# Pneumatic zero-gravity manipulator arm

**Who and why**
Small factories and training workshops assemble and pack motors, housings and cartons that are too heavy for one person. They need an air-balanced arm on a floor column. One operator guides the part by hand as if it had no weight, grips it by its sides and tilts it.

**Handling**
- Payload: 50 kg; one part weight per batch
- Reach: 2.15 m from the column's axis to the tool's upright axis, and in to 0.8 m
- Turning: 300° round the column, 270° at the tool
- Lift: 1 m, serving a pallet 150 mm high and a bench at 900 mm
- Parts: 160 to 210 mm wide, up to 250 mm high, tilted through a quarter turn
- Steady force to guide a balanced load up or down: 50 N at most
- Duty: 600 lifts a day, 250 days a year, ten years

**Safety**
- Loss of air or a torn hose must not drop the arm or the part
- A hanging part can't be released by mistake
- Parked, the arm withstands a 40 N push at the handle
- EN 14238 applies

**Site**
- Concrete floor, 200 mm thick, which may be drilled; 600 mm square for the base
- 3 m clear height; nothing may hang from the roof
- 300 kg at most without load, for the lift truck that brings it in
- Dry shop air at 7 bar through an 8 mm tube; no mains power
- Indoors, with packing and grinding dust

**Making**
- 60 a year, to order
- Built by a machine shop with its own welders
- No part may need its own mould, die or casting pattern
- Two fitters assemble each arm

# The design

**Loads from the brief**

I allow 35 kg for head, shaft and handle and 28 kg for the clamp. With the part, 113 kg hangs at the outer end. Stretched out with the beam level, 2.31 m from the column's axis, that gives 113 × 9.81 × 2.31 = 2.6 kN m at the column. The links and the part's overhang bring it to about 3.6 kN m. The duty is 600 × 250 × 10 = 1.5 million loaded swings.

**1. Anchors instead of ballast**

A free-standing base 600 mm wide would need 3,600 / 0.3 / 9.81 = 1,220 kg, against 300 allowed. So a 480 mm floor plate takes eight M16 bonded anchors. The column stands on a second plate with jack screws. A floor 5 mm/m out of level would otherwise pull the load sideways with 3,600 × 0.005 / 2.31 = 8 N.

**2. The level link comes first, the lift second**

If the column carried the lifting link, the cylinder would also balance the level link, some 43 kg. That raises its pressure from 5.5 to over 7 bar. I put the lifting parallelogram outboard, so the cylinder carries only what must rise.

**3. A knee brings the load close**

The elbow brake's bracket limits the elbow to 102° each way. With a straight first link the load would come no nearer than 1.46 m. A 53° knee shifts that range to one side and brings it to 0.64 m. It lies 1,000 mm out: at 840 mm the arm would reach 2.15 m only with the beam level, and 2.0 m at both ends of the lift. The link is a 100 × 50 × 6 mm S355 tube, stressed below 95 MPa at its root. An 8 mm plate in the mitre keeps the section square.

**4. One cylinder balances at every height**

Beam and load need about 1,216 N m at level, falling with the cosine of the beam's angle. The cylinder's foot lies 182 mm below the beam's pivot and 9 mm ahead. Its lever, divided by that cosine, then stays between 181 and 184 mm, so one pressure suits the whole lift.

- Force: 1,216 / 0.182 = 6.7 kN. A 125 mm bore needs about 5.5 bar of its 6; a 100 mm bore would need 8.5.
- Friction: 3% in a low-friction cylinder is 37 N at the load. An ordinary one at 10% would give 122 N.
- The 190 mm stroke swings the 1,000 mm beam from 30.5° down to 32.3° up.

Two regulators hold the balance pressures, 3.3 bar empty and 5.5 bar loaded. The part's weight must be set for each batch.

**5. Keeping the tool upright**

A tie rod 85 mm above the beam completes the parallelogram. The beam is a closed 100 × 80 × 4 mm box, because a load turned sideways twists it. The 25 mm pins run in 6205 bearings. The worst pin takes about 7.7 kN, or 3.9 kN a bearing, half its static rating.

**6. Column and slewing joint**

The 159 × 6.3 mm tube sees 3.6 kN m / 111,000 mm³ = 32 MPa. A loaded half turn swings that by 65 MPa. A fillet-welded flange (category 40) would last some 0.5 million half turns. A turned weld-neck flange with a ground butt seam (category 71) lasts about 2.6 million. On a 140 × 5 mm tube, at 104 MPa, even that seam would bear only some 0.6 million.

Two taper roller bearings, with backs 194 mm apart, carry the C45 spindle. Twelve M10 screws hold the spindle flange on it: 12 × 24 kN × 23.8 mm = 6.9 kN m before the joint opens, 1.9 times the load.

**7. Parking without air**

Springs apply the column and elbow disc brakes, and air releases them, so a dead supply parks the arm. Six springs press with 1.87 kN. At a friction of 0.5 and 137 mm radius that holds 128 N m. An air-applied cone brake holds the tool's swivel.

**8. Losing air or a hose**

- A check valve on the lift cylinder traps its air when parked, unsupplied or torn off.
- A hose-break valve shuts at 400 l/min, 1.3 times the rated flow.
- A check valve in the grip cylinder keeps the jaws shut.
- Grip and release each need both hands. Release also needs under 3.6 bar in the lift cylinder, so a part of more than about 7 kg must be standing on something. Not so at the bottom of the stroke: there the piston rests on its cap and the pressure falls, while a tilted part hangs 0.64 m up. A valve must bar release there; it isn't in the model yet.

**9. Clamp, tilt and handle**

Two jaws run on profile rails, and a rocker centres them. A 63 mm cylinder grips with 1.7 kN, so 50 kg needs a friction of only 490 / (2 × 1,706) = 0.14 at the rubber pads. The jaws span 141 to 241 mm. Their fingers are cranked down by 100 mm, so a tall part tilts clear of the handle.

An 80 mm cylinder tilts the tool on 100 mm cranks:

| Tilt | Needed, part + tool | Available |
|---|---|---|
| Level | 155 + 30 N m | 240 N m |
| 35° | 189 + 42 N m | 294 N m |
| 90° | 109 + 30 N m | 181 N m |

The upright grips are 470 mm long. They can be held low or high, as the lift needs.

**10. Tubes across the turning joints**

One 32 mm conduit carries the tubes along the arm. It has 1,190 mm between cabinet and first clip, where the far stop needs 900. The gripper's conduit crosses inside the hanging shaft, out of the tilting tool's way.

**Making 60 a year**

- Plates: laser-cut, then drilled in jigs; plain outlines.
- Tubes and beams: sawn, coped with hole saws and welded.
- Bearing housings: seats finished after welding, because weld heat moves them.
- Spindles and pins: turned from C45, with related seats in one chucking where possible.
- Clamps and handle blocks: milled aluminium, with S355 for the shaft clamps.
- Cabinet: 1.5 mm sheet, bent.
- Bought: cylinders, valves, bearings, seals, rails, tank, buffers and fittings.

**Assembly and service**

1. Anchor the floor plate, bolt on the column and plumb it.
2. Fit the slewing unit, disc and spindle flange.
3. Bolt on the first link and its brake.
4. Slide the fork over the elbow hub, drop in the spindle, set the bearings by the nut and hang the elbow brake from the link.
5. Pin on beam, tie rod, head and lift cylinder.
6. Hang the shaft; add valve box, handle, clamp and tilt cylinder.
7. Mount cabinet and tank, run the hoses, set pressures and throttles.

A hand hole in the cabinet lid reaches the lift's gauge and bleed valve.

**Check against the brief**

- Payload 50 kg: not shown yet. At 6 bar the cylinder gives 7,360 × 0.97 × 0.182 = 1,300 N m against 1,216, on allowed masses. That leaves 8 kg at the head for swivel brake and tilt valves; head and clamp must be weighed.
- Reach 2.15 m: met through the whole lift, with 2.16 m at its top, 2.17 m at its bottom and 2.31 m with the beam level.
- In to 0.8 m: met, 0.64 m or less.
- Turning: met, 330° and 304°.
- Lift 1 m: met, 1.04 m. The pads' centre runs from 0.11 to 1.15 m, which serves pallet and bench.
- Part sizes and quarter turn: met; the tilt has no angle to spare.
- Guiding force 50 N: 37 N estimated from the cylinder alone; to be tested.
- Parked push 40 N: met sideways at column and elbow, 49 N at worst. Missed at the swivel, which holds only while there is air; its cone brake must become spring-applied, with a larger piston: a push at the grips, 0.32 m out, asks for 40 × 0.32 = 13 N m. Springs, piston and their room on the head have to be worked out. Up and down, the lift gives on its trapped air; to be tested.
- Air loss and release: provided for at lift and grip; to be tested. Missed for release at the bottom of the stroke, and at the tilt, where a torn tube lets a tilted part swing down: that cylinder needs pilot-operated check valves too, and a tilt valve that vents both lines at rest, or trapped pressure could hold them open. Their crossed pilot tubes have to be laid out on the swinging cylinder, clear of the handle.
- Duty: met at the column's neck seam, even if all 1.5 million loaded swings are half turns at full reach: 2 × 3.6 kN m / 111,000 mm³ = 65 MPa, or 2.6 million half turns. The first link's seam at its hub swings by some 83 MPa when a load is drawn right in from full reach, which even category 71 bears only some 1.3 million times. Missed there: the link's root needs a thicker wall or side plates, yet to be sized. That seam, the gusset toes, the knee's seam and the fillet weld of the swivel housing's flange are to be tested.
- Base: met, 480 mm; the 165 mm anchors go 117 mm into the 200 mm floor. The conduit arches some 0.5 m out from the column, but near 2 m height.
- Height: met, 2.67 m with the head raised.
- No mains: met, all drives run on air. The supply is regulated to 6.5 bar, but a full loaded lift draws 2.3 × 6.5 = 15 litres, and the tank yields 2.5 down to 6 bar. Whether the 8 mm tube brings the rest has to be worked out.
- Dust: lip seals and bearing covers guard the arm's bearings, but the gripper's rails and the cabinet's hand hole are open; the hole needs a cover, and the rest is to be tested.
- Mass 300 kg: to be weighed; the pieces add up to about 277 kg against my budget of 230. That leaves 23 for rod lock, swivel brake, valves and the stronger link root.
- No moulds, dies or patterns: met.
- Two fitters: to be tested; the heaviest unit, the welded column, weighs about 65 kg and must go up on a hoist.
- EN 14238: missed as long as there is no separate stop button; the rest is to be assessed. The left toggle parks the arm. A red latching button must vent the handle's supply, which also stops the tilt; unlatched, it must leave the arm parked until the toggle is thrown again. The valves for that, and a place on the full switch boxes, have to be worked out.

Weak spot to cure: the lift has no brake and rests on trapped air, so a leak lets it sink. Its cylinder needs a spring-applied rod lock for over 6.7 kN, with a hand release, that air opens only once the balance pressure is back, or the arm would drop; room for it has to be found.

Weak spot still open: the column's top leans about 0.2° at full load, which may make the elbow drift. That pull, with the link's own sag, has to be worked out; if it moves the load, both must be stiffened.

The model below doesn't have the rod lock, the tilt check valves with their tilt valve, the spring-applied swivel brake, the release valve for the bottom of the stroke, the stronger link root, the hand hole's cover and the stop button yet. They hold up its release.

design.py (build123d, millimetres) builds the pieces and their assembly, and ends with product, the parts list, where each made piece names the folder of its shop programs. Its other words: bodies: what moves as one, the first standing still; joins: how the copies of a body hold; joints: a tree, each at 0 in the pose drawn; stops: copies that meet at the end of a range; loops: pins that close a linkage; springs: their two ends; cables: drawn only; order: each copy with the way it comes from, and how far; show: about six seconds of the product at work; stands: false if it is held, hung or bolted down; mounted: what a wall, door or bench holds; yearly: how many are made in a year; spec: the ratings, loads, sizes and flows of such a product; drives: what moves each axis; tools: tool points with their payload. Part 1 of 6:

FILE: design.py
"""Pneumatic zero-gravity manipulator on a floor column: 50 kg, 2.15 m reach, 1 m lift, tilting two-jaw clamp."""

import math
from contextlib import contextmanager
from dataclasses import dataclass
from functools import cache

from build123d import *


X, Y, Z = Vector(1, 0, 0), Vector(0, 1, 0), Vector(0, 0, 1)

# ---------------------------------------------------------------- pose, payload and pressures
LINK_HEADING = 45  # first link, from the floor plate's edge
ELBOW_ANGLE = -75  # beam, from the knee
LIFT_ANGLE = -5  # beam, from level
TOOL_ANGLE = 0  # handle, from square to the beam
PAYLOAD_KG, SUPPLY_BAR, LIFT_BAR = 50, 6.5, 6  # the supply, and the most that the balance regulator gives from it

# ---------------------------------------------------------------- threads and fits
PITCH = {4: 0.7, 5: 0.8, 6: 1, 8: 1.25, 10: 1.5, 12: 1.75, 16: 2}
CLEAR = {4: 4.5, 5: 5.5, 6: 6.6, 8: 9, 10: 11, 12: 13.5, 16: 18}
CAP_HEAD = {4: 7, 5: 8.5, 6: 10, 8: 13, 10: 16, 12: 18, 16: 24}  # ISO 4762
BUTTON_HEAD = {4: 7.6, 5: 9.5, 6: 10.5, 8: 14, 10: 17.5}  # ISO 7380
KEY = {4: 3, 5: 4, 6: 5, 8: 6, 10: 8, 12: 10, 16: 14}
WASHER, SMALL_WASHER = (17, 30, 3), (8.4, 16, 1.6)  # ISO 7089, M16 and M8
NUT = {8: (13, 6.8), 10: (16, 8.4), 12: (18, 10.8), 16: (24, 14.8)}  # ISO 4032: across flats, height
G18, G14, G38, G12 = (9.73, 0.907), (13.16, 1.337), (16.66, 1.337), (20.96, 1.814)  # ISO 228 pipe threads
FINE = 1.5  # pitch of gland and rod threads
WELD_GAP = 0.4  # a tube's play in the hole that it is welded into
SLIP = 0.5  # play in a hole that a part only passes through
LEAD_IN = 0.5
PIN_PLAY = 0.04
FLOAT = 0.4  # end play at each side of a welded or laser-cut fork
SEAT_TIGHT, JOURNAL_TIGHT, PIN_TIGHT = 0.03, 0.02, 0.01  # interference of pressed rings: N7 bores, m5 spindles, k6 pins
O_RING, O_GROOVE, O_GROOVE_W = 3, 2.5, 4  # ISO 3601: cord, groove depth and width

# ---------------------------------------------------------------- base and column
FLOOR_PLATE, FLOOR_T, ANCHOR_AT, ANCHOR_H = 480, 20, 215, 48  # M16 anchors on a 430 square
GROUT_HOLE, GROUT_HOLE_R, GROUT_BAY, GROUT_BAY_AT = 292, 12, (80, 368), 64  # square, with bays between the bolts, all under the column foot
FOOT, FOOT_T, FOOT_BOLT_AT, JACK_AT, JACK_LEN = 380, 15, 165, 122, 60
FOOT_TOP = FLOOR_T + FOOT_T
GUSSET_T, GUSSET_H, GUSSET_OUT, GUSSET_TOP, GUSSET_KNEE = 10, 215, 120, 30, 65
GUSSET_HOLE, GUSSET_HOLE_AT = 50, (57, 63)
COLUMN_D = 159
COLUMN_WALL = 6.3
FLANGE_D, FLANGE_T, FLANGE_PCD, FLANGE_BOLTS, FLANGE_FIRST = 230, 12, 195, 6, -80
FLANGE_Z = 1783  # the joint face
WELD_NECK, NECK_FILLET, NECK_BEVEL = 28, 6, 4.8  # the neck keeps the tube's butt weld away from the flange's corner
COLUMN_Z0, COLUMN_Z1 = FLOOR_T + 5, FLANGE_Z - FLANGE_T - WELD_NECK
SADDLE_W, SADDLE_T, SADDLE_FACE, SADDLE_HOLES = 92, 20, 85, 70  # so far apart, the screws end clear of the tube

# ---------------------------------------------------------------- tank, filter and cabinet
TANK_D, TANK_H, TANK_DOME, TANK_Y, TANK_Z, TANK_PORTS = 140, 366, 22, -170, 1427, 90
TANK_WALL = 2
TANK_FEET, TANK_BOLTS, TANK_FOOT_T, TANK_SADDLES = 228, 156, 4, 160
TANK_PLATE_W, TANK_PLATE_H, TANK_PLATE_T = 176, 256, 6
TANK_WINDOW = (130, 120)  # between tank and column
FILTER_AT, FILTER_W, FILTER_H, FILTER_BOWL = (99, -143, 1502), 42, 48, 84
FILTER_SCREWS = 32
BRACKET_L, BRACKET_H, BRACKET_T = 66, 44, 6
CABINET_W, CABINET_H, CABINET_D, CABINET_Z = 290, 370, 150, 1419
SHEET, SHEET_R, LID_D, LID_GAP = 1.5, 1.5, 32, 0.2
LID_SCREWS, LID_SCREW_Z = 246, 134
STRAP_L, STRAP_W, STRAP_T, STRAP_PITCH, STRAP_BOLTS = 280, 30, 8, 336, 250
CABINET_Y = SADDLE_FACE + STRAP_T
ROOF_HOLES = {"inlet": (-42, 41.5, 28.5), "silencer": (-86, 52, 17), "conduit": (60, 76, 40.5), "brake": (95, 40, 20.5)}  # x, depth, diameter
HAND_HOLE = 80  # in the lid, over the lift's gauge and bleed valve
VALVE_PLATE_W, VALVE_PLATE_H, VALVE_PLATE_T, STANDOFF, STANDOFFS = 260, 290, 6, 18, (236, 266)

# ---------------------------------------------------------------- taper roller bearings, ISO 355: bore, outside, width, inner ring, outer ring
B32015, B30212, B30210, B30207 = (75, 115, 25, 25, 19), (60, 110, 23.75, 22, 19), (50, 90, 21.75, 20, 17), (35, 72, 18.25, 17, 15)
UPPER_SEAT, COLUMN_SEAT, ELBOW_SEAT, HEAD_SEAT = (size[1] - SEAT_TIGHT for size in (B32015, B30212, B30210, B30207))
UPPER_JOURNAL, COLUMN_JOURNAL, ELBOW_JOURNAL, HEAD_JOURNAL = (size[0] + JOURNAL_TIGHT for size in (B32015, B30212, B30210, B30207))
COLUMN_SEAL, ELBOW_SEAL, HEAD_SEAL = (95, 115, 12), (70, 90, 10), (50, 72, 8)  # DIN 3760
KM12, KM10 = (60, 80, 14, 2), (50, 70, 14, 1.5)  # KMK shaft nuts with a locking insert: thread, outside, height, pitch
KM7 = (35, 52, 8, 1.5)  # a plain shaft nut, which the brake cup locks

# ---------------------------------------------------------------- column swivel
HOUSING_D, HOUSING_Z1 = 140, 1955
HOUSING_Z0, HOUSING_BORE, LOWER_SHOULDER, SKIRT_BORE, SKIRT_Z = 1697, 106, 100, 128, 1936
SPIGOT_D, FLANGE_PILOT = 126, 130  # the one centres the housing in the column's flange, the other the housing's own flange
UPPER_CONE_Z, LOWER_CONE_Z = 1922, 1728  # the bearings' backs
UPPER_CUP_Z, LOWER_CUP_Z = UPPER_CONE_Z - B32015[2], LOWER_CONE_Z + B30212[2]
SPINDLE_BORE, SPINDLE_FILLET, SPINDLE_HEAD = 40, 1.5, 126
COLLAR_D, COLLAR_T, DISC_D, DISC_T, DISC_Z, DISC_PCD = 176, 10, 310, 10, 1898, 162
DISC_DOWEL = (8, 20)  # two of them take the stop's blow
STOP_HEADING, STOP_FROM, STOP_TO, STOP_H = 175, 88, 112, 15  # the link's dead sector lies over the cabinet, where the hoses rise
COLUMN_RANGE = 330  # stop block and striker fill the rest of the turn
STRIKER_HEADING, STRIKER_AT, STRIKER_DOWN = 60, 115, 19  # its guide pin: from the link, from the axis, and under the spindle flange
STRIKER_W, STRIKER_H, STRIKER_T, STRIKER_GAP = 30, 35, 20, 2
COLUMN_BUFFER, BUFFER_PRELOAD = (13.5, 32, 40), 2  # ISO 10069 polyurethane spring, 390 N/mm: 20 J take 10.5 of its 12 mm, at 4.1 kN
BUFFER_CHEEK_T, BUFFER_PIN = 12, (12, 120, 10, 16, 18, 9)  # ISO 7379: shoulder, its length, thread, its length, head, its height
BUFFER_SPAN = STRIKER_T + 2 * (COLUMN_BUFFER[2] - BUFFER_PRELOAD)
DRIVE_Z, DRIVE_T = 1960, 20
DRIVE_PILOT, DRIVE_PCD, DRIVE_SCREWS, DRIVE_SINK = 90, 110, 12, 11  # the joint stays shut to 6.9 kN m, 1.9 times the loaded arm's moment
LINK_FLANGE_Z = DRIVE_Z + DRIVE_T

# ---------------------------------------------------------------- first link
LINK_Z, LINK_W, LINK_H = LINK_FLANGE_Z + FLANGE_T, 50, 100
LINK_WALL, LINK_R, TUBE_WALL, TUBE_R = 6, 9, 4, 8  # of the link, and of the beam
KNEE_AT, KNEE_ANGLE, KNEE_L = 1000, 53, 156
KNEE_PLATE_W, KNEE_PLATE_T, KNEE_VENT = 56, 8, 8  # the plate lies in the mitre, flush with the tubes, and keeps their section square
HUB_D, HUB_WALL, HUB_LID_T, HUB_HOLE = 114, 6, 6, 96
TAIL_L, TAIL_W = 185, 76
CRADLE_W, CRADLE_T, CRADLE_FROM, CRADLE_TO, TAB_H, TABS_AT = 60, 8, -215, 62, 60, (-207, -125)
CLIPS_AT, CLIP_D, CLIP_SCREW, CLIP_SIDE = (112, 365, 619, 872), 33, 25, -13

# ---------------------------------------------------------------- disc brakes, which springs apply and air lets go; lengths from the face that the body stands on
COLUMN_BRAKE_AT, BRAKE_D, BRAKE_L, BRAKE_PLATE_W, BRAKE_PLATE_T, BRAKE_PLATE_R, BRAKE_BOLTS = 137, 90, 43, 96, 12, 24, 56
BRAKE_BORE, BRAKE_FLOOR, BRAKE_NOSE, BRAKE_NOSE_L, BRAKE_PCD, BRAKE_PORT_Z, BRAKE_VENT_Z = 76, 34, 40, 7, 83, 31, 7
PORT_FACE_D, PORT_FACE_DEEP = 15, 0.8  # the spot face on which the M5 elbow's gasket seals, ISO 16030
RAM_D, RAM_OUT, STEM_D, PISTON_Z, PISTON_T = 25, 2, 20, 15, 14
BRAKE_SPRING = dict(wire=2.8, outer=18, active_coils=5, free_length=36, fitted_length=26)  # 35 N/mm
BRAKE_SPRINGS, SPRING_PCD, SPRING_POCKET = 6, 46, 19
SHOE_D, SHOE_T, LINING_T, DISC_GAP = 34, 4, 3, 1
SHOE_Z = BRAKE_L + BRAKE_NOSE_L + RAM_OUT

# ---------------------------------------------------------------- elbow
ELBOW_HUB_D, ELBOW_HUB_BORE, ELBOW_HUB_Z0, ELBOW_HUB_Z1 = 108, 80, 1988, 2096
SEAT_BACK, SEAL_RING_H = 12, 16  # from the hub's ends to the bearings' backs
FORK_IN, CHEEK_T = 52, 15
BLOCK_T, BLOCK_BACK, BLOCK_FRONT, BLOCK_BORE, BLOCK_SCREWS, BLOCK_DOWEL_AT = 25, 45, 56, 60, (-14, 38), 12
FORK_DOWEL, DISC_SCREWS_AT, ELBOW_SPINDLE_BORE = (10, 28), ((-32, 35), (39, 21)), 25
SETTING_GAP = 1  # the fork hangs by its top block; the low one floats on the sleeve by which the nut sets the bearings
LOW_RING_Z, TOP_BLOCK_Z = ELBOW_HUB_Z0 + SEAT_BACK - SEAL_RING_H, ELBOW_HUB_Z1 - SEAT_BACK + SEAL_RING_H
LOW_BLOCK_Z = LOW_RING_Z - SETTING_GAP - BLOCK_T
SECTOR_R, SECTOR_T, SECTOR_HOLE, SECTOR_HOLES_AT = 130, 8, 32, 72
SECTOR_Z = LOW_BLOCK_Z - SECTOR_T
ELBOW_NUT_Z = SECTOR_Z - 2
ELBOW_BRAKE_AT, PAD_W, PAD_T, PAD_FROM, CALIPER_T, SIDE_T, SIDE_H, SIDE_SCREWS = 112, 66, 20, 96, 12, 6, 62, (136, 158)
SPINE_AT = ELBOW_BRAKE_AT + BRAKE_D / 2 + 2
ELBOW_BRAKE_Z = SECTOR_Z - DISC_GAP - LINING_T - SHOE_T - SHOE_Z
ELBOW_RANGE, ELBOW_BUFFER_AT = 102, 151  # to each side, where a buffer on a horn of the disc meets the caliper's side
ELBOW_BUFFER_D, ELBOW_BUFFER_L, BUFFER_SEAT_T, HORN_W = 40, 40, 10, 34  # 240 N/mm: 20 J take 13 of its 20 mm, at 3.1 kN

# ---------------------------------------------------------------- lifting parallelogram
ROOT_AT, ROOT_Z, BAR_L, HEAD_AT = 95, 2008, 1000, 115
TIE_UP, CYLINDER_DOWN = 85, 182
CYLINDER_AHEAD = 9  # here the balance pressure stays within 1% through the whole lift
CHEEK_BACK, CHEEK_LOW_BACK, CHEEK_FRONT, CHEEK_TOP, JAW_BACK = 40, 38, 105, 121, 123  # from the beam's pivot
B6205, PIN_D, SHIM, BOSS_FLOAT = (25, 52, 15), 25, (25, 35, 1), 0.2  # the float keeps the bearings free of end load
PIVOT_TIGHT = 0.01  # J7 bores: both rings of the ball bearings are pressed, and the balls must stay free
PIVOT_SEAT, PIVOT_JOURNAL = B6205[1] - PIVOT_TIGHT, B6205[0] + PIN_TIGHT
PIN_NECK, PIN_NECK_L, SET_SCREW_L = 22, 6.4, 10  # the groove in which a set screw holds each pin
COVER_W, COVER_H, COVER_T, COVER_SCREWS, COVER_RECESS = 74, 156, 5, (58, 70), 40
BEAM_W, BEAM_H, BEAM_FROM, BEAM_OVER = 80, 100, 68, 30  # its ends keep 4 or more from the tie rod and the head at the top of the lift
ROOT_PLATE_T, ROOT_PLATE_L, ROOT_PLATE_R = 10, 190, 32
BOSS_D, TIE_D, TIE_WALL = 42, 25, 2.5
LUG_AT, LUG_DOWN, LUG_T, LUG_GAP, LUG_R, LUG_BACK, EYE_PIN_D = 653, 125, 12, 42.6, 33, 110, 30
EYE_WASHER = (30, 42, 2.5)  # DIN 988
BEAM_CLIPS_AT, BEAM_CLIP_SIDE = (450, 750), -38
# tie-rod cylinders: bore, stroke, cap across, cap length, tie rods apart, rod, piston, eye to cap, cap to shoulder, nose diameter, nose length
LIFT_CYLINDER = dict(bore=125, stroke=190, cap=136, cap_l=45, ties=110, rod=32, piston=50, eye=50, out=50, nose=60, nose_l=30, port=G12)
TILT_CYLINDER = dict(bore=80, stroke=140, cap=92, cap_l=22, ties=70, rod=25, piston=10, eye=26, out=80, nose=45, nose_l=18, port=G14, heads=(15, 8))
REAR_EYE_W, EYE_BUSH = 70, (25, 28, 25)
# rod ends, ISO 8139: bore, thread, pitch, ball width, eye width, eye, ball, length, thread length, shank, across flats, nut height
LIFT_EYE, TILT_EYE = (30, 27, 2, 37, 25, 70, 51, 110, 51, 40, 41, 13.5), (20, 20, FINE, 25, 18, 46, 35, 77, 33, 27.5, 30, 10)
CIRCLIP = {16: (15.2, 1, 3.7), 20: (19, 1.2, 4), 25: (23.9, 1.2, 4.4), 30: (28.6, 1.5, 5)}  # DIN 471: groove, thickness, lug
PIN_END = 6

# ---------------------------------------------------------------- head, with heights from its lower pivot
CAN_D, CAN_Z0, CAN_Z1, CAN_LID_T = 88, -41, 93, 8
CAN_BORE, CAN_LID_PCD, HEAD_LOW_CONE, HEAD_TOP_CUP = 60, 80, -31, 22
HEAD_TOP_CONE = HEAD_TOP_CUP + B30207[2]
HEAD_CHEEK_BACK, HEAD_CHEEK_FRONT, HEAD_CHEEK_BEVEL = 39, 5, 23
BRIDGE_AT, BRIDGE_T, BRIDGE_TOP, TONGUE_W, TONGUE_H, SWIVEL_BUFFER = 50, 8, 40, 18, 14, (38, 20)
SHAFT_FLANGE_D, SHAFT_FLANGE_T, SHAFT_PCD, SPINDLE_FLANGE_T, SPINDLE_Z = 96, 15, 78, 12, -55
STOP_FLAT = 0.5  # on the rim of the spindle's flange, where the stop screw's head seats
CUP_D, CUP_H, CUP_THREAD, CONE_D, CONE_H, CONE_IN = 64, 25, 15, 58, 20, 7
CONE_ANGLE = 22  # steeper than the friction angle, so that the cone lets go
CONE_RECESS, CONE_RECESS_H, CUP_LOCK_PCD, CUP_LOCK_L, DOWEL_PCD, DOWEL_L, DOWEL_HOLE = 17, 10, 44, 12, 38, 24, 13
CUP_Z, CONE_GAP = HEAD_TOP_CONE + KM7[2], 2
CONE_Z = CUP_Z + CUP_H - CONE_IN + CONE_GAP
CAP_D, CAP_H, CAP_NOSE, LID_SPIGOT = 52, 28, 24, 4

# ---------------------------------------------------------------- hanging shaft and valve box, with heights from the floor
SHAFT_D, SHAFT_Z0 = 57, 781
SHAFT_WALL, SOCKET_BOLTS_Z = 4, (806, 846)
SOCKET_BORE, SOCKET_DEPTH = 51, 88  # the tube's end is drilled out to this
PASSAGE_D, PASSAGE_Z = 21, 888  # the gripper's conduit crosses inside the shaft, clear of the tilting tool
BOX, BOX_WALL, BOX_L, BOX_BACK_T, BOX_LID_T, BOX_Z, BOX_SCREWS = 120, 4, 56, 6, 4, 1481, 104
BOX_SADDLE_W, BOX_SADDLE_FACE, BOX_SADDLE_HOLES, BOX_SADDLES = 56, 38, 44, 84
BOX_GLANDS = 38
BOX_VENT, BOX_VENTS = 6, (84, 16)  # in the back
BOX_SILENCER_AT = (29, 46)  # on the top: from the middle, and from the back
CLAMP_W, CLAMP_BOLTS, CLAMP_WALL, CLAMP_EAR, CLAMP_H, CLAMP_Z, CLAMP_ROWS = 114, 94, 8, 12, 66, 1228, 44
CLAMP_GAP = 0.5  # each half stops short of the middle
HANGER_AT, HANGER_T, HANGER_R, HANGER_PIN_D, EARS_W = 100, 20, 16, 16, 60

# ---------------------------------------------------------------- handle
GRIP_D, GRIPS_APART, HANDLE_Y, REAR_BAR_Y, STAY_Z, FRONT_BAR_Z, GRIP_Z0 = 25, 410, -245, 48, 1080, 1030, 634
GRIP_WALL = 2
TEE_HALF, TEE_L, TEE_T, TEE_SCREW, TEE_BRANCH_SCREWS, TEE_SINK = 24, 46, 17, 17.5, (19, 38), 5.5
TUBE_STOP = GRIP_D / 2 + 0.5  # a branch ends this far from the through tube's axis
HANDLE_BLOCK_H, BAR_CAP_SCREWS, BAR_CAP_SINK = 52, (88, 36), 6.5
SWITCH_BOX, SWITCH_WALL, SWITCH_L, SWITCH_Z, SWITCH_X, SWITCH_Y, SWITCH_PITCH = 65, 3, 216, 848, 127.5, -221, 50
END_CAP_T, END_CAP_BEVEL, END_CAP_PLUG, END_CAP_SCREW = 8, 2.5, 18, 10
RING_D, RING_T, STALK_W, SLIT, PINCH_AT, RING_FOOT_T = 35, 12, 17, 3, 25, 6
RING_REACH = GRIPS_APART / 2 - SWITCH_X - SWITCH_BOX / 2
SLIT_END, RING_CORNER = RING_REACH - RING_FOOT_T - 2, 4.5
VALVE_NECK = 12
PANEL_VALVE, PORT_BLOCK, PORT_LANE, PANEL_COLLET, PANEL_SOCKET = (24, 22, 30), (24, 14, 10), 7, 3, 9.5
SWITCH_WINDOW, SWITCH_COVER = (46, 176), (58, 214, 2)  # in the back, by which the valves are fitted and piped

# ---------------------------------------------------------------- tilt, with sizes from its axis
TILT_Z, TILT_HUB_D, TILT_HUB_L, TILT_FLAT, SOCKET_D, SOCKET_T = 748, 52, 106, 23, 92, 10
BUSH, SOCKET_L, SOCKET_PILOT, SOCKET_HOLLOW = (25, 32, 25, 39, 3.5), 85, SOCKET_BORE - 0.2, 25
CRANK_R, CRANK_ANGLE, CRANK_T, CRANK_OUT, CRANK_PIN_D, SLEEVE_D = 100, 33, 10, 67, 20, 30
CRANK_PIN = (-CRANK_R * math.cos(math.radians(CRANK_ANGLE)), CRANK_R * math.sin(math.radians(CRANK_ANGLE)))
CRANK_BASE_Z, CRANK_BASE_T, CRANK_BASE_Y, BASE_SCREWS_X, BASE_SCREWS_Y = -48, 20, (-85, 62), 42, (-62, 28, 54)
TOOL_PLATE_W, TOOL_PLATE_T, TOOL_PLATE_FRONT, TOOL_FACE_Y = 180, 12, -88, 65
FACE_BLOCK_H, NOTCH_R, NOTCH_DOWN, FACE_BOLTS = 78, 30, 30, (140, 32)
FACE_BLOCK_T, FACE_SINK = 46, 25  # room for two rows of screws
TOOL_PLATE_Z = CRANK_BASE_Z - CRANK_BASE_T - TOOL_PLATE_T

# ---------------------------------------------------------------- gripper
TOOL_L, TOOL_H, TOOL_D, TOOL_T, FRONT_T, TOOL_DOWN, TOOL_HOLE, TOOL_HOLES = 410, 160, 115, 10, 15, 122, 50, 260
EDGE_SCREWS, END_SCREWS, END_SCREWS_UP = (-185, -60, 60, 185), (20, 60, 100), (-48, 0, 48)
RAIL, RAIL_L, RAIL_PITCH, RAIL_HOLES, RAILS_APART = (20, 17.5), 400, 60, 7, 92  # size 20 profile rail
CARRIAGE, CARRIAGE_STEEL, CARRIAGE_HOLES = (92.2, 44, 30), 65.2, (50, 32)
JAW_T, JAW_W, JAW_H, FINGER_L, FINGER_H, JAW_PIN, JAW_TRAVEL = 10, 66, 134, 273, 100, (-20, 10), 25
JAW_PAD, PAD_UP, GRIP_AXIS_UP = (150, 96, 8), 195, 58
PAD_DOWN, FINGER_KNEE = 100, 88  # the fingers are cranked, so that work 300 high tilts clear of the handle
RIB_L, RIB_FULL, RIB_H, RIB_TIP, RIB_T = 165, 60, 26, 4, 8  # with it the cylinder's seat turns by 0.0015 rad at full grip
JOINT_D, JOINT_L, JOINT_FLANGE_T, JOINT_SCREWS, JOINT_STUD, JOINT_COLLAR, JOINT_FLOAT, JOINT_HOLE = 34, 24, 6, 48, 14, 22, 1, 20  # the rod's floating joint
SHELF_BUSH = (44, 56, 2)  # bore, flange and its thickness; it guards the tubes from the shelf's cut edge
PLUNGER_D, PLUNGER_HOLE, PLUNGER_PROUD, PLUNGER_TRAVEL = 8, 10, 3, 4  # it feels the work through one pad
ROCKER_R, ROCKER_W, ROCKER_T, SYNC_W, SHOULDER_D, POST_D = 40, 20, 10, 16, 8, 20
ROCKER_SCREW = (SHOULDER_D, 12.2, 6, 11, 13, 5.5)  # ISO 7379
GRIP_CYLINDER = dict(bore=63, stroke=4 * JAW_TRAVEL, across=75.5, holes=56.5, piston=17)  # ISO 21287
COMPACT_ROD, COMPACT_CAP, COMPACT_OUT, SENSOR_GROOVE = 16, 16, 8, (4, 5)
GRIP_L = 2 * COMPACT_CAP + GRIP_CYLINDER["piston"] + GRIP_CYLINDER["stroke"]
JAW_AT = (GRIP_L + COMPACT_OUT + JAW_T) / 2 + JAW_TRAVEL
JAW_TOP = CARRIAGE[2] + JAW_T
SYNC_L = math.hypot(JAW_AT + JAW_PIN[0], ROCKER_R - JAW_PIN[1])

# ---------------------------------------------------------------- fittings: thread, tube, body
M5 = (5, PITCH[5])
ELBOWS = {"tank": (G38, 16, 24), "lift": (G12, 12, 22), "tilt": (G14, 6, 15), "grip": (G18, 6, 12), "brake": (M5, 6, 11)}
HOSE_BREAK_L = 38
PLUG_TEE_L, PLUG_TEE_BRANCH, PLUG_TEE_STEM = 30, (9, 15), 13  # the branch: along it and out
TIED_AT, TIED_SLOPE = (14.5, -116, 1256), -22  # a cable tie holds the switch boxes' conduits together
GLANDS = {40: (32, 46), 25: (20, 29), 20: (16, 24)}  # thread: conduit, across flats
GLAND_H = {40: 30, 25: 28, 20: 21}


# ---------------------------------------------------------------- valves on plates
@dataclass(frozen=True, eq=False)
class Valve:
    size: tuple
    feet: tuple  # two M4 screws, at plus and minus this, or none
    ports: dict  # name: (face, along it, height, tube), or on top (Z, x, y, tube)
    knob: float = 0
    taps: tuple = ()  # on top: (x, y, thread)


PUSH_IN = {4: (9.5, 13), 6: (12, 15), 8: (14, 17), 12: (20, 21), 16: (25, 24)}  # tube: collet, depth of the socket
VALVE_FOOT, PORT_UP, COLLET_OUT, TAP_DEPTH = 19, 16, 5, 7.5
MANIFOLD = Valve((190, 32, 32), (89, 8), dict(tank=(Y, -17, PORT_UP, 16), empty=(-Y, -70, PORT_UP, 6), loaded=(-Y, -30, PORT_UP, 6), lift=(-Y, 20, PORT_UP, 12), brake=(-Y, 77, PORT_UP, 6),
                                              handle=(Z, 45, -6, 8)), taps=((-78, 0, G14),))
REGULATOR = Valve((36, 36, 40), (13, 13), dict(feed=(Y, 0, PORT_UP, 6), out=(-Y, 0, PORT_UP, 6)), knob=24)
SELECTOR = Valve((34, 46, 30), (12, 5), dict(empty=(Y, -8, PORT_UP, 6), loaded=(Y, 8, PORT_UP, 6), out=(-Y, 0, PORT_UP, 6), latch=(Z, 0, -12, 4), reset=(Z, 0, 12, 4)))
SHUTTLES = Valve((56, 26, 20), (23, 0), dict(loaded=(Z, 0, 6, 4), empty=(Z, -12, 6, 4), free=(Z, 12, 6, 4), latch=(Z, 0, -6, 4), reset=(Z, -12, -6, 4), open=(Z, 12, -6, 4)))
BALANCER = Valve((52, 52, 50), (21, 21), dict(feed=(Y, 0, PORT_UP, 12), out=(-Y, 0, PORT_UP, 12), pilot=(-Y, -10, 39, 6), exhaust=(Y, 0, 38, 12)), knob=40)
LOWERING = Valve((42, 40, 32), (15, 13), dict(feed=(-X, 3, PORT_UP, 12), out=(Y, 4, PORT_UP, 12), pilot=(Z, -13, 13, 4)), knob=14)
LOCK_UP = Valve((40, 48, 32), (15, 6), dict(feed=(-Y, 0, PORT_UP, 12), out=(Y, 0, PORT_UP, 12), sense=(Z, -13, 16, 4)), knob=16)
LIFT_BLOCK = Valve((34, 80, 32), (12, -8), dict(feed=(-Y, 0, PORT_UP, 12), out=(Y, 0, PORT_UP, 12), sense=(Z, -10, -10, 4)), taps=((0, 20, G18), (3, -26, G18)))
SET_DOWN = Valve((30, 60, 26), (10, -11), dict(feed=(Z, -7, 22, 4), out=(Z, 7, 22, 4), sense=(Z, 0, -22, 4)), knob=16)
BRAKE_VALVE = Valve((40, 60, 26), (14, -24), dict(feed=(Y, 0, PORT_UP, 6), column=(Z, 8, 12, 6), elbow=(Z, -8, 12, 6), head=(Z, -8, -4, 6), sense=(Z, 8, -4, 4), pilot=(Z, 0, -18, 4),
                                                  check=(Z, -11, -18, 4), signal=(Z, 12, 23, 4)))
ISLAND = Valve((52, 44, 44), (9, 0), dict(feed=(Y, 0, 28, 8), allow=(Y, 12, 24, 4), rear=(-Y, -19, 21.5, 6), front=(-Y, -19, 34.5, 6), shut=(-Y, 19.5, 21.5, 6), open=(-Y, 19.5, 34.5, 6),
                                          gripped=(-Y, 10, 28, 4), tap=(-X, 5, 23, 4), grip=(-X, -5, 33, 4), tilt=(-X, -5, 23, 4), release=(-X, 5, 33, 4), level=(X, -4, 23, 4),
                                          nothing=(-Y, 9, 38.5, 4), free=(Y, -12, 22, 4)), taps=((0, -12, G18),))
PART_VALVE = Valve((46, 34, 24), (10, 11), dict(feed=(-X, -10, 12, 4), out=(-X, 0, 12, 4), missing=(-X, 10, 12, 4)))
END_SWITCH = Valve((28, 26, 24), (), dict(feed=(-X, -6, 18, 4), out=(-X, 6, 18, 4)))
CABINET_VALVES = {"manifold": ("Manifold", MANIFOLD, Pos(-25, 105)), "empty": ("Pilot regulator", REGULATOR, Pos(-98, 25)), "loaded": ("Pilot regulator", REGULATOR, Pos(-56, 25)),
                  "selector": ("Selector valve", SELECTOR, Pos(-77, -70)), "balancer": ("Balance regulator", BALANCER, Pos(-5, -15)), "lowering": ("Lowering valve", LOWERING, Pos(91, -122)),
                  "lock-up": ("Lock-up valve", LOCK_UP, Pos(95, -54)), "lift": ("Lift block", LIFT_BLOCK, Pos(95, 34)), "set-down": ("Set-down valve", SET_DOWN, Pos(52, -48)),
                  "brake": ("Brake valve", BRAKE_VALVE, Pos(52, 25)), "shuttles": ("Shuttle block", SHUTTLES, Pos(6, -131))}

LOW, HIGH = (Align.CENTER, Align.CENTER, Align.MIN), (Align.CENTER, Align.CENTER, Align.MAX)
SIDES = (-1, 1)
FLIP, UPRIGHT = Rot(180, 0, 0), Rot(90, 0, 0)


# ================================================================ drawing aids
def seat(at, way, across=None):
    """A place whose z axis points the given way."""
    return Plane(origin=at, z_dir=way, x_dir=across).location


def ring(count, d, z=0, first=0):
    return [Rot(0, 0, first + 360 * k / count) * Pos(d / 2, 0, z) for k in range(count)]


def corners(x, y, z=0):
    return [Pos(i * x / 2, j * y / 2, z) for i in SIDES for j in SIDES]


def border(half, z=0):
    """The corners of a square and the middles of its sides."""
    return [Pos(i * half, j * half, z) for i in (-1, 0, 1) for j in (-1, 0, 1) if i or j]


def outline(*wheels):
    """The face inside a line drawn anticlockwise round circles (x, y, r): r = 0 is a corner, r < 0 a hollow."""
    spots = [Vector(x, y) for x, y, _ in wheels]
    normals = []
    for k, (_, _, r) in enumerate(wheels):
        step, r_next = spots[(k + 1) % len(spots)] - spots[k], wheels[(k + 1) % len(spots)][2]
        normals.append(math.atan2(step.Y, step.X) - math.acos((r - r_next) / step.length))
    rim = lambda k, angle: spots[k] + Vector(math.cos(angle), math.sin(angle)) * wheels[k][2]
    edges = []
    for k, (_, _, r) in enumerate(wheels):
        come, go = normals[k - 1], normals[k]
        if r:
            sweep = (go - come) % math.tau - (math.tau if r < 0 else 0)
            edges.append(Edge.make_three_point_arc(rim(k, come), rim(k, come + sweep / 2), rim(k, go)))
        edges.append(Edge.make_line(rim(k, go), rim((k + 1) % len(spots), go)))
    return Face(Wire(edges))


def chamfered(profile):
    """The points (radius, z) of a turned profile, given as corners (diameter, z) or (diameter, z, chamfer)."""
    spots, points = [Vector(p[0] / 2, p[1]) for p in profile], []
    for k, corner in enumerate(profile):
        if len(corner) == 3:
            points += [spots[k] + (spots[(k + step) % len(spots)] - spots[k]).normalized() * corner[2] for step in SIDES]
        else:
            points.append(spots[k])
    return [(p.X, p.Y) for p in points]


def half_section(profile):
    return Face(Wire.make_polygon([(r, 0, z) for r, z in chamfered(profile)]))


def sleeve(bore, d, length, edge=LEAD_IN):
    """The profile of a plain ring with its edges broken."""
    return [(bore, 0, edge), (d, 0, edge), (d, length, edge), (bore, length, edge)]


def tapped(d, depth):
    """A blind thread at the current locations, with the pilot hole and the drill's point under it."""
    core, pilot = d - PITCH[d], depth + 2.5 * PITCH[d]
    hole = [(0, 1), (d, 1), (d, -depth), (core, -depth), (core, -pilot), (0, -pilot - 0.3 * core)]
    add(Solid.revolve(half_section(hole), 360, Axis.Z), mode=Mode.SUBTRACT)


def drilled(d, depth):
    """A blind hole at the current locations, with the drill's point under it."""
    add(Solid.revolve(half_section([(0, 1), (d, 1), (d, -depth), (0, -depth - 0.3 * d)]), 360, Axis.Z), mode=Mode.SUBTRACT)


def hexagon(flats, z=0):
    return Pos(0, 0, z) * Face(Wire.make_polygon([Vector(flats / math.sqrt(3), 0).rotate(Axis.Z, 60 * k) for k in range(6)]))


def body_length(c):
    return 2 * c["cap_l"] + c["piston"] + c["stroke"]


def shut_length(c, eye):
    """From a cylinder's rear eye to its rod end's centre, with the rod in."""
    return c["eye"] + body_length(c) + c["out"] + eye[11] + eye[7]


def screw_square(c, z=0):
    return corners(c["holes"], c["holes"], z)


def feet(valve):
    return [Pos(s * valve.feet[0], s * valve.feet[1]) for s in SIDES if valve.feet]


def valve_taps(valve):
    return [Pos(x, y, valve.size[2]) for x, y, _ in valve.taps]


def turned(profile):
    with BuildPart() as piece:
        revolve(half_section(profile), Axis.Z)
    return piece.part


def tube(d, wall, length):
    with BuildPart() as piece:
        with BuildSketch():
            Circle(d / 2)
            Circle(d / 2 - wall, mode=Mode.SUBTRACT)
        extrude(amount=length)
    return piece.part


def box_section(w, h, wall, r):
    with BuildSketch() as section:
        RectangleRounded(w, h, r)
        if r > wall:
            RectangleRounded(w - 2 * wall, h - 2 * wall, r - wall, mode=Mode.SUBTRACT)
        else:
            Rectangle(w - 2 * wall, h - 2 * wall, mode=Mode.SUBTRACT)
    return section.sketch


# ================================================================ base and column
JACKS = [Pos(i * a, j * b) for a, b in ((JACK_AT, FOOT_BOLT_AT), (FOOT_BOLT_AT, JACK_AT)) for j in SIDES for i in SIDES]


@cache
def make_floor_plate():
    with BuildPart() as plate:
        with BuildSketch() as plan:
            RectangleRounded(FLOOR_PLATE, FLOOR_PLATE, 6)
            Rectangle(GROUT_HOLE, GROUT_HOLE, mode=Mode.SUBTRACT)
            with Locations(*ring(4, 2 * GROUT_BAY_AT)):
                Rectangle(*GROUT_BAY, mode=Mode.SUBTRACT)
            fillet(plan.face().inner_wires()[0].vertices(), GROUT_HOLE_R)
        extrude(amount=FLOOR_T)
        with Locations(*border(ANCHOR_AT)):
            Hole(CLEAR[16] / 2)
        with Locations(*border(FOOT_BOLT_AT)):
            Hole(16 / 2)  # tapped
    return plate.part


@cache
def make_column_foot():
    with BuildPart() as foot:
        with BuildSketch():
            RectangleRounded(FOOT, FOOT, 6)
        extrude(amount=FOOT_T)
        Hole((COLUMN_D + WELD_GAP) / 2)
        with Locations(*border(FOOT_BOLT_AT)):
            Hole(CLEAR[16] / 2)
        with Locations(*JACKS):
            Hole(12 / 2)  # tapped, for the levelling screws
    return foot.part


@cache
def make_gusset():
    with BuildPart() as gusset:
        with BuildSketch():
            Polygon((GUSSET_T, 0), (GUSSET_OUT, 0), (GUSSET_OUT, GUSSET_KNEE), (GUSSET_TOP, GUSSET_H), (0, GUSSET_H), (0, GUSSET_T), align=None)
        extrude(amount=GUSSET_T)
        with Locations(GUSSET_HOLE_AT):
            Hole(GUSSET_HOLE / 2)
    return gusset.part


@cache
def make_column_tube():
    return tube(COLUMN_D, COLUMN_WALL, COLUMN_Z1 - COLUMN_Z0)


NECK_Z = -FLANGE_T - WELD_NECK
COLUMN_FLANGE = [(COLUMN_D - 2 * COLUMN_WALL, NECK_Z), (COLUMN_D, NECK_Z, NECK_BEVEL), (COLUMN_D, -FLANGE_T), (FLANGE_D, -FLANGE_T, LEAD_IN), (FLANGE_D, 0, LEAD_IN), (SPIGOT_D + SLIP, 0, 1),
                 (SPIGOT_D + SLIP, NECK_Z / 4), (COLUMN_D - 2 * COLUMN_WALL, NECK_Z / 2)]


@cache
def make_column_flange():
    """A weld-neck flange, with its joint face at z = 0."""
    with BuildPart() as flange:
        revolve(half_section(COLUMN_FLANGE), Axis.Z)
        underside = flange.edges().filter_by(GeomType.CIRCLE).filter_by_position(Axis.Z, -FLANGE_T - 0.1, -FLANGE_T + 0.1)
        fillet(underside.sort_by(SortBy.RADIUS)[0], NECK_FILLET)
        with Locations(*ring(FLANGE_BOLTS, FLANGE_PCD)):
            Hole(CLEAR[12] / 2)
    return flange.part


def saddle(width, face, tube_d, holes, screw, depth):
    """A block that is welded to a tube and gives it a flat face at y = face, with two threads."""
    with BuildPart() as block:
        with BuildSketch():
            with Locations((0, face)):
                Rectangle(width, face - math.sqrt(tube_d**2 - (width - 6) ** 2) / 2, align=(Align.CENTER, Align.MAX))
            Circle(tube_d / 2, mode=Mode.SUBTRACT)
        extrude(amount=SADDLE_T)
        with Locations(*[seat((s * holes / 2, face, SADDLE_T / 2), Y) for s in SIDES]):
            tapped(screw, depth)
    return block.part


@cache
def make_column_saddle():
    return saddle(SADDLE_W, SADDLE_FACE, COLUMN_D, SADDLE_HOLES, 8, 13)


@cache
def make_tank_plate():
    with BuildPart() as plate:
        with BuildSketch():
            RectangleRounded(TANK_PLATE_W, TANK_PLATE_H, 5)
            RectangleRounded(*TANK_WINDOW, 15, mode=Mode.SUBTRACT)
        extrude(amount=TANK_PLATE_T)
        with Locations(*corners(TANK_BOLTS, TANK_FEET)):
            Hole(6 / 2)  # tapped
        with Locations(*corners(SADDLE_HOLES, TANK_SADDLES, TANK_PLATE_T)):
            CounterSinkHole(CLEAR[8] / 2, 9, counter_sink_angle=90)
    return plate.part


FILTER_OUT = -FILTER_AT[1] - SADDLE_FACE - TANK_PLATE_T  # from the tank plate to the filter's axis


@cache
def make_filter_bracket():
    with BuildPart() as bracket:
        extrude(outline((0, -BRACKET_H / 2, 0), (BRACKET_L - 5, 5 - BRACKET_H / 2, 5), (BRACKET_L - 5, BRACKET_H / 2 - 5, 5), (0, BRACKET_H / 2, 0)), BRACKET_T)
        with Locations(*[(FILTER_OUT, s * FILTER_SCREWS / 2) for s in SIDES]):
            Hole(4 / 2)  # tapped
    return bracket.part


# ================================================================ cabinet
@cache
def make_cabinet_strap():
    with BuildPart() as strap:
        with BuildSketch():
            RectangleRounded(STRAP_L, STRAP_W, 3)
        extrude(amount=STRAP_T)
        with Locations(*[(s * x / 2, 0) for s in SIDES for x in (SADDLE_HOLES, STRAP_BOLTS)]):
            Hole(CLEAR[8] / 2)
    return strap.part


def tray(width, height, depth):
    """Sheet with four edges bent up; the sizes are outside, and the corners stay open."""
    bend = SHEET + SHEET_R
    with BuildPart() as pan:
        Box(width - 2 * bend, height - 2 * bend, SHEET, align=LOW)
        for k, (across, along) in enumerate([(width, height), (height, width)] * 2):
            with BuildSketch(Plane.XZ.rotated((0, 0, 90 * k))):
                with Locations((across / 2 - bend, bend)):
                    Circle(bend)
                    Circle(SHEET_R, mode=Mode.SUBTRACT)
                    Rectangle(bend, bend, align=(Align.MIN, Align.MAX), mode=Mode.INTERSECT)
                with Locations((across / 2, bend)):
                    Rectangle(SHEET, depth - bend, align=(Align.MAX, Align.MIN))
            extrude(amount=along / 2 - bend, both=True)
    return pan.part


@cache
def make_cabinet():
    with BuildPart() as cabinet:
        add(tray(CABINET_W, CABINET_H, CABINET_D))
        with Locations(*corners(SADDLE_HOLES, STRAP_PITCH), *corners(STRAP_BOLTS, STRAP_PITCH)):
            Hole(CLEAR[8] / 2, SHEET)
        with Locations(*corners(*STANDOFFS)):
            Hole(CLEAR[5] / 2, SHEET)
        for x, z, d in ROOF_HOLES.values():
            with Locations(seat((x, CABINET_H / 2, z), Y)):
                Hole(d / 2, SHEET)
        with Locations(*[seat((0, s * LID_SCREWS / 2, LID_SCREW_Z), X) for s in SIDES]):
            Hole(3.2 / 2)  # pilots for the lid's tapping screws
    return cabinet.part


LID_W, LID_H = (size + 2 * (SHEET + LID_GAP) for size in (CABINET_W, CABINET_H))
LID_Z = CABINET_D + SHEET + SHEET_R


@cache
def make_cabinet_lid():
    with BuildPart() as lid:
        add(tray(LID_W, LID_H, LID_D))
        with Locations(*[seat((0, s * LID_SCREWS / 2, LID_Z - LID_SCREW_Z), X) for s in SIDES]):
            Hole(5 / 2)
        block = CABINET_VALVES["lift"][2].position
        with Locations((block.X, -block.Y)):
            Hole(HAND_HOLE / 2)
    return lid.part


@cache
def make_valve_plate():
    with BuildPart() as plate:
        with BuildSketch():
            RectangleRounded(VALVE_PLATE_W, VALVE_PLATE_H, 5)
        extrude(amount=VALVE_PLATE_T)
        with Locations(*corners(*STANDOFFS)):
            Hole(CLEAR[5] / 2)
        with Locations(*[at * foot for _, valve, at in CABINET_VALVES.values() for foot in feet(valve)]):
            Hole(4 / 2)  # tapped
    return plate.part


# ================================================================ column swivel (heights from the floor)
HOUSING = [(COLUMN_SEAT, HOUSING_Z0, 1), (SPIGOT_D, HOUSING_Z0, 2), (SPIGOT_D, FLANGE_Z), (FLANGE_PILOT, FLANGE_Z, LEAD_IN), (FLANGE_PILOT, FLANGE_Z + FLANGE_T),
           (HOUSING_D, FLANGE_Z + FLANGE_T), (HOUSING_D, DISC_Z - COLLAR_T), (COLLAR_D, DISC_Z - COLLAR_T, LEAD_IN),
           (COLLAR_D, DISC_Z, LEAD_IN), (HOUSING_D, DISC_Z), (HOUSING_D, HOUSING_Z1, 1), (SKIRT_BORE, HOUSING_Z1, LEAD_IN), (SKIRT_BORE, SKIRT_Z), (UPPER_SEAT, SKIRT_Z, 1), (UPPER_SEAT, UPPER_CUP_Z),
           (HOUSING_BORE, UPPER_CUP_Z), (HOUSING_BORE, LOWER_CUP_Z + 10), (LOWER_SHOULDER, LOWER_CUP_Z + 10), (LOWER_SHOULDER, LOWER_CUP_Z), (COLUMN_SEAT, LOWER_CUP_Z)]
COLUMN_SPINDLE_Z0 = LOWER_CONE_Z - KM12[2] - 4
COLUMN_SPINDLE = [(SPINDLE_BORE, COLUMN_SPINDLE_Z0), (KM12[0], COLUMN_SPINDLE_Z0, 2), (KM12[0], LOWER_CONE_Z + 1), (KM12[0] - 3, LOWER_CONE_Z + 1), (KM12[0] - 3, LOWER_CONE_Z + 5),
                  (COLUMN_JOURNAL, LOWER_CONE_Z + 5), (COLUMN_JOURNAL, LOWER_CUP_Z + 20), (UPPER_JOURNAL, UPPER_CUP_Z - 5), (UPPER_JOURNAL, UPPER_CONE_Z), (COLUMN_SEAL[0], UPPER_CONE_Z, 2),
                  (COLUMN_SEAL[0], SKIRT_Z + 2), (SPINDLE_HEAD, SKIRT_Z + 2, LEAD_IN), (SPINDLE_HEAD, DRIVE_Z, LEAD_IN), (DRIVE_PILOT - PIN_PLAY, DRIVE_Z), (DRIVE_PILOT - PIN_PLAY, DRIVE_Z + 6, 1),
                  (SPINDLE_BORE, DRIVE_Z + 6)]
DISC_HOLES, DISC_DOWELS = ring(6, DISC_PCD), ring(2, DISC_PCD, first=90)
KEY_HOLE = seat((SPIGOT_D / 2, 0, LOWER_CONE_Z - KM12[2] / 2), X)


@cache
def make_swivel_housing():
    with BuildPart() as housing:
        revolve(half_section(HOUSING), Axis.Z)
        with Locations(*[Pos(0, 0, DISC_Z) * place for place in DISC_HOLES]):
            Hole(6 / 2, COLLAR_T + 1)  # tapped
        with Locations(*[Pos(0, 0, DISC_Z) * place for place in DISC_DOWELS]):
            Hole(DISC_DOWEL[0] / 2, COLLAR_T + 1)
        with Locations(KEY_HOLE):
            Hole(8 / 2, SPIGOT_D / 4)  # tapped and plugged: the key reaches the shaft nut's locking screw through it
    return housing.part


@cache
def make_housing_flange():
    with BuildPart() as flange:
        Cylinder(FLANGE_D / 2, FLANGE_T, align=LOW)
        Hole((FLANGE_PILOT + WELD_GAP) / 2)
        with Locations(*ring(FLANGE_BOLTS, FLANGE_PCD)):
            Hole(CLEAR[12] / 2)
    return flange.part


@cache
def make_column_disc():
    with BuildPart() as disc:
        Cylinder(DISC_D / 2, DISC_T, align=LOW)
        Hole((HOUSING_D + SLIP) / 2)
        with Locations(*DISC_HOLES):
            Hole(CLEAR[6] / 2)
        with Locations(*DISC_DOWELS):
            Hole(DISC_DOWEL[0] / 2)
    return disc.part


@cache
def make_column_spindle():
    with BuildPart() as spindle:
        revolve(half_section(COLUMN_SPINDLE), Axis.Z)
        shoulder = spindle.edges().filter_by(GeomType.CIRCLE).filter_by_position(Axis.Z, UPPER_CONE_Z - 0.1, UPPER_CONE_Z + 0.1)
        fillet(shoulder.sort_by(SortBy.RADIUS)[0], SPINDLE_FILLET)
        with Locations(*ring(DRIVE_SCREWS, DRIVE_PCD, DRIVE_Z)):
            Hole(10 / 2, DRIVE_Z - SKIRT_Z)  # tapped
    return spindle.part


LINK_BOLTS = ring(FLANGE_BOLTS, FLANGE_PCD, first=30)


@cache
def make_spindle_flange():
    with BuildPart() as flange:
        with BuildSketch() as plan:
            Circle(FLANGE_D / 2)
            with Locations((-COLUMN_BRAKE_AT, 0)):
                RectangleRounded(BRAKE_D + 2, BRAKE_PLATE_W + 2, BRAKE_PLATE_R + 1, mode=Mode.SUBTRACT)  # room for the brake
            fillet(plan.vertices().group_by(Axis.X)[0], 5)
            with Locations(Rot(0, 0, STRIKER_HEADING)):
                RectangleRounded(STRIKER_AT + STRIKER_W / 2, BUFFER_PIN[1] + 18, 8, align=(Align.MIN, Align.CENTER))  # the ear that carries the buffers
        extrude(amount=DRIVE_T)
        Hole(DRIVE_PILOT / 2)
        with Locations(*ring(DRIVE_SCREWS, DRIVE_PCD, DRIVE_T)):
            CounterBoreHole(CLEAR[10] / 2, 17 / 2, DRIVE_SINK)
        with Locations(*ring(4, HOUSING_D, first=180 / DRIVE_SCREWS)):
            Hole(CLEAR[8] / 2)  # by which it is held on the mill
        with Locations(*LINK_BOLTS):
            Hole(CLEAR[12] / 2)
    return flange.part

@cache
def make_striker():
    """It slides on its pin between the two buffers. Its top lies under the spindle flange, which keeps it upright, and its tooth meets the stop block."""
    side, top, low, tip = STRIKER_W / 2, STRIKER_DOWN - FLOAT, STRIKER_DOWN - STRIKER_H, DISC_Z + DISC_T + STRIKER_GAP - DRIVE_Z + STRIKER_DOWN
    inner, outer = STOP_FROM + STRIKER_GAP - STRIKER_AT, STOP_TO + STRIKER_GAP - STRIKER_AT
    with BuildPart() as striker:
        with BuildSketch():
            Polygon((inner, tip), (outer, tip), (side, low), (side, top), (-side, top), (inner, low), align=None)
        extrude(amount=STRIKER_T)
        Hole(BUFFER_PIN[0] / 2)
    return striker.part


@cache
def make_buffer_cheek():
    side, low = STRIKER_W / 2, STRIKER_DOWN - STRIKER_H
    with BuildPart() as cheek:
        extrude(outline((8 - side, low + 8, 8), (side - 8, low + 8, 8), (side, STRIKER_DOWN, 0), (-side, STRIKER_DOWN, 0)), BUFFER_CHEEK_T)
        Hole(BUFFER_PIN[0] / 2)
    return cheek.part


@cache
def make_stop_block():
    """A wedge, low enough to pass under the brake; each flank lies flat against the striker."""
    half = math.radians(180 - COLUMN_RANGE / 2)
    flank = [(x, x * math.tan(half) - STRIKER_T / 2 / math.cos(half)) for x in (STOP_FROM, STOP_TO)]
    with BuildPart() as block:
        with BuildSketch():
            Polygon(*[(x, -y) for x, y in flank], *flank[::-1], align=None)
        extrude(amount=STOP_H)
    return block.part


# ================================================================ disc brakes
def o_groove(d, z):
    """The corners of an O-ring's groove about z, in a diameter that runs in a bore d."""
    low, high, root = z - O_GROOVE_W / 2, z + O_GROOVE_W / 2, d - 2 * O_GROOVE
    return [(d - 2 * PIN_PLAY, low), (root, low), (root, high), (d - 2 * PIN_PLAY, high)]


PISTON_RING_Z, RAM_RING_Z = PISTON_Z + PISTON_T / 2 - 1, BRAKE_FLOOR + 5
BRAKE_BODY = [(BRAKE_BORE, 0, 1.5), (BRAKE_D, 0, LEAD_IN), (BRAKE_D, BRAKE_L, 1), (BRAKE_NOSE, BRAKE_L), (BRAKE_NOSE, BRAKE_L + BRAKE_NOSE_L, 1), (RAM_D, BRAKE_L + BRAKE_NOSE_L, LEAD_IN),
              (RAM_D, BRAKE_FLOOR, 1), (BRAKE_BORE, BRAKE_FLOOR)]
BRAKE_PISTON = [(0, 0), (STEM_D, 0, LEAD_IN), (STEM_D, PISTON_Z), (BRAKE_BORE - 2 * PIN_PLAY, PISTON_Z, LEAD_IN), *o_groove(BRAKE_BORE, PISTON_RING_Z), (BRAKE_BORE - 2 * PIN_PLAY, PISTON_Z + PISTON_T, LEAD_IN),
                (RAM_D - 2 * PIN_PLAY, PISTON_Z + PISTON_T), *o_groove(RAM_D, RAM_RING_Z), (RAM_D - 2 * PIN_PLAY, SHOE_Z, LEAD_IN), (0, SHOE_Z)]
BRAKE_SHOE = [(0, -12), (10, -12, 1), (10, -2.5), (7.7, -2.5), (7.7, 0), (SHOE_D, 0, LEAD_IN), (SHOE_D, SHOE_T, 0.3), (0, SHOE_T)]
BODY_SCREWS, SPRING_SEATS = ring(6, BRAKE_PCD, first=30), ring(BRAKE_SPRINGS, SPRING_PCD)
BRAKE_PORT, BRAKE_VENT = seat((PORT_FACE_DEEP - BRAKE_D / 2, 0, BRAKE_PORT_Z), -X, Z), seat((-BRAKE_D / 2, 0, BRAKE_VENT_Z), -X, Z)


@cache
def make_brake_body():
    """Its bore and its nose guide the piston, and so take the lining's drag."""
    with BuildPart() as body:
        revolve(half_section(BRAKE_BODY), Axis.Z)
        with Locations(*[place * FLIP for place in BODY_SCREWS]):
            tapped(4, 12)
        with Locations(BRAKE_PORT):
            Cylinder(PORT_FACE_D / 2, 2 * PORT_FACE_DEEP, align=LOW, mode=Mode.SUBTRACT)
        with Locations(BRAKE_PORT, BRAKE_VENT):
            Hole(5 / 2, (BRAKE_D - BRAKE_BORE) / 2 + 1)  # tapped
    return body.part


@cache
def make_brake_piston():
    with BuildPart() as piston:
        revolve(half_section(BRAKE_PISTON), Axis.Z)
        with Locations(*[place * Pos(0, 0, BRAKE_SPRING["fitted_length"]) for place in SPRING_SEATS]):
            Cylinder(SPRING_POCKET / 2, PISTON_T, align=HIGH, mode=Mode.SUBTRACT)
        with Locations((0, 0, SHOE_Z)):
            tapped(10, 14)
    return piston.part


@cache
def make_brake_spring():
    return tube(BRAKE_SPRING["outer"], BRAKE_SPRING["wire"], BRAKE_SPRING["fitted_length"])


@cache
def make_brake_shoe():
    return turned(BRAKE_SHOE)


def body_screw_holes():
    """For the screws that hold a brake's body to a plate's upper face."""
    with Locations(*[place * FLIP for place in BODY_SCREWS]):
        CounterSinkHole(CLEAR[4] / 2, 4.5, counter_sink_angle=90)


@cache
def make_brake_plate():
    with BuildPart() as plate:
        with BuildSketch():
            RectangleRounded(BRAKE_D, BRAKE_PLATE_W, BRAKE_PLATE_R)
        extrude(amount=BRAKE_PLATE_T)
        body_screw_holes()
        with Locations(*corners(BRAKE_BOLTS, BRAKE_BOLTS)):
            Hole(8 / 2)  # tapped
    return plate.part


# ================================================================ first link
BRAKE_SCREWS = [Pos(-COLUMN_BRAKE_AT, 0) * place for place in corners(BRAKE_BOLTS, BRAKE_BOLTS)]  # the outer two, then the inner two
MITRE = KNEE_ANGLE / 2
MITRE_SHORT = KNEE_PLATE_T / 2 / math.cos(math.radians(MITRE))  # each tube ends so far before the corner, on the knee plate
ELBOW_CUP_Z0, ELBOW_CUP_Z1 = ELBOW_HUB_Z0 + SEAT_BACK + B30210[2], ELBOW_HUB_Z1 - SEAT_BACK - B30210[2]
ELBOW_HUB = [(ELBOW_SEAT, ELBOW_HUB_Z0, 1), (ELBOW_HUB_D, ELBOW_HUB_Z0, LEAD_IN), (ELBOW_HUB_D, ELBOW_HUB_Z1, LEAD_IN), (ELBOW_SEAT, ELBOW_HUB_Z1, 1),
             (ELBOW_SEAT, ELBOW_CUP_Z1), (ELBOW_HUB_BORE, ELBOW_CUP_Z1), (ELBOW_HUB_BORE, ELBOW_CUP_Z0), (ELBOW_SEAT, ELBOW_CUP_Z0)]


@cache
def make_link_flange():
    with BuildPart() as flange:
        with BuildSketch() as plan:
            Circle(FLANGE_D / 2)
            with Locations((-TAIL_L, 0)):
                RectangleRounded(TAIL_L, TAIL_W, 5, align=(Align.MIN, Align.CENTER))
            fillet(plan.vertices().filter_by_position(Axis.X, -FLANGE_D / 2, -FLANGE_D / 4), 10)
        extrude(amount=FLANGE_T)
        Hole(HUB_HOLE / 2)
        with Locations(*LINK_BOLTS):
            Hole(CLEAR[12] / 2)
        with Locations(*BRAKE_SCREWS):
            Hole(CLEAR[8] / 2)
    return flange.part


@cache
def make_link_hub():
    return tube(HUB_D, HUB_WALL, LINK_H - HUB_LID_T)


@cache
def make_hub_lid():
    with BuildPart() as lid:
        Cylinder(HUB_D / 2, HUB_LID_T, align=LOW)
    return lid.part


def coped_and_mitred(length, hub_d, mitre):
    """The link's tube along x: coped round a hub at the origin, and mitred at the far end."""
    with BuildPart() as piece:
        extrude(Plane.YZ * box_section(LINK_W, LINK_H, LINK_WALL, LINK_R), length + LINK_W)
        split(bisect_by=Plane(origin=(length, 0, 0), z_dir=X.rotate(Axis.Z, mitre)), keep=Keep.BOTTOM)
        Cylinder(hub_d / 2, 2 * LINK_H, mode=Mode.SUBTRACT)
    return piece.part


@cache
def make_link_tube():
    with BuildPart() as link:
        add(coped_and_mitred(KNEE_AT - MITRE_SHORT, HUB_D, -MITRE))
        with Locations(*[(x, CLIP_SIDE + CLIP_SCREW, LINK_H / 2) for x in CLIPS_AT]):
            Hole(4 / 2, LINK_WALL + 1)  # tapped
    return link.part


@cache
def make_link_knee():
    with BuildPart() as knee:
        add(coped_and_mitred(KNEE_L - MITRE_SHORT, ELBOW_HUB_D, MITRE))
    return knee.part


@cache
def make_knee_plate():
    with BuildPart() as plate:
        with BuildSketch():
            RectangleRounded(KNEE_PLATE_W, LINK_H, LINK_R)
        extrude(amount=KNEE_PLATE_T)
        Hole(KNEE_VENT / 2)  # weld vent
    return plate.part


@cache
def make_elbow_hub():
    return turned(ELBOW_HUB)


@cache
def make_caliper_pad():
    with BuildPart() as pad:
        with Locations((PAD_FROM, 0)):
            Box(SPINE_AT + CALIPER_T - PAD_FROM, PAD_W, PAD_T, align=(Align.MIN, Align.CENTER, Align.MIN))
        with Locations(*[seat((x, s * PAD_W / 2, PAD_T / 2), Y * s) for x in SIDE_SCREWS for s in SIDES]):
            tapped(8, 13)
    return pad.part


CRADLE_AT = CRADLE_W / 2 - TAIL_L


@cache
def make_cradle_bar():
    with BuildPart() as bar:
        with BuildSketch():
            with Locations((CRADLE_AT, CRADLE_FROM)):
                RectangleRounded(CRADLE_W, CRADLE_TO - CRADLE_FROM, 3, align=(Align.CENTER, Align.MIN))
        extrude(amount=CRADLE_T)
        with Locations(*BRAKE_SCREWS[:2]):
            Hole(CLEAR[8] / 2)
    return bar.part
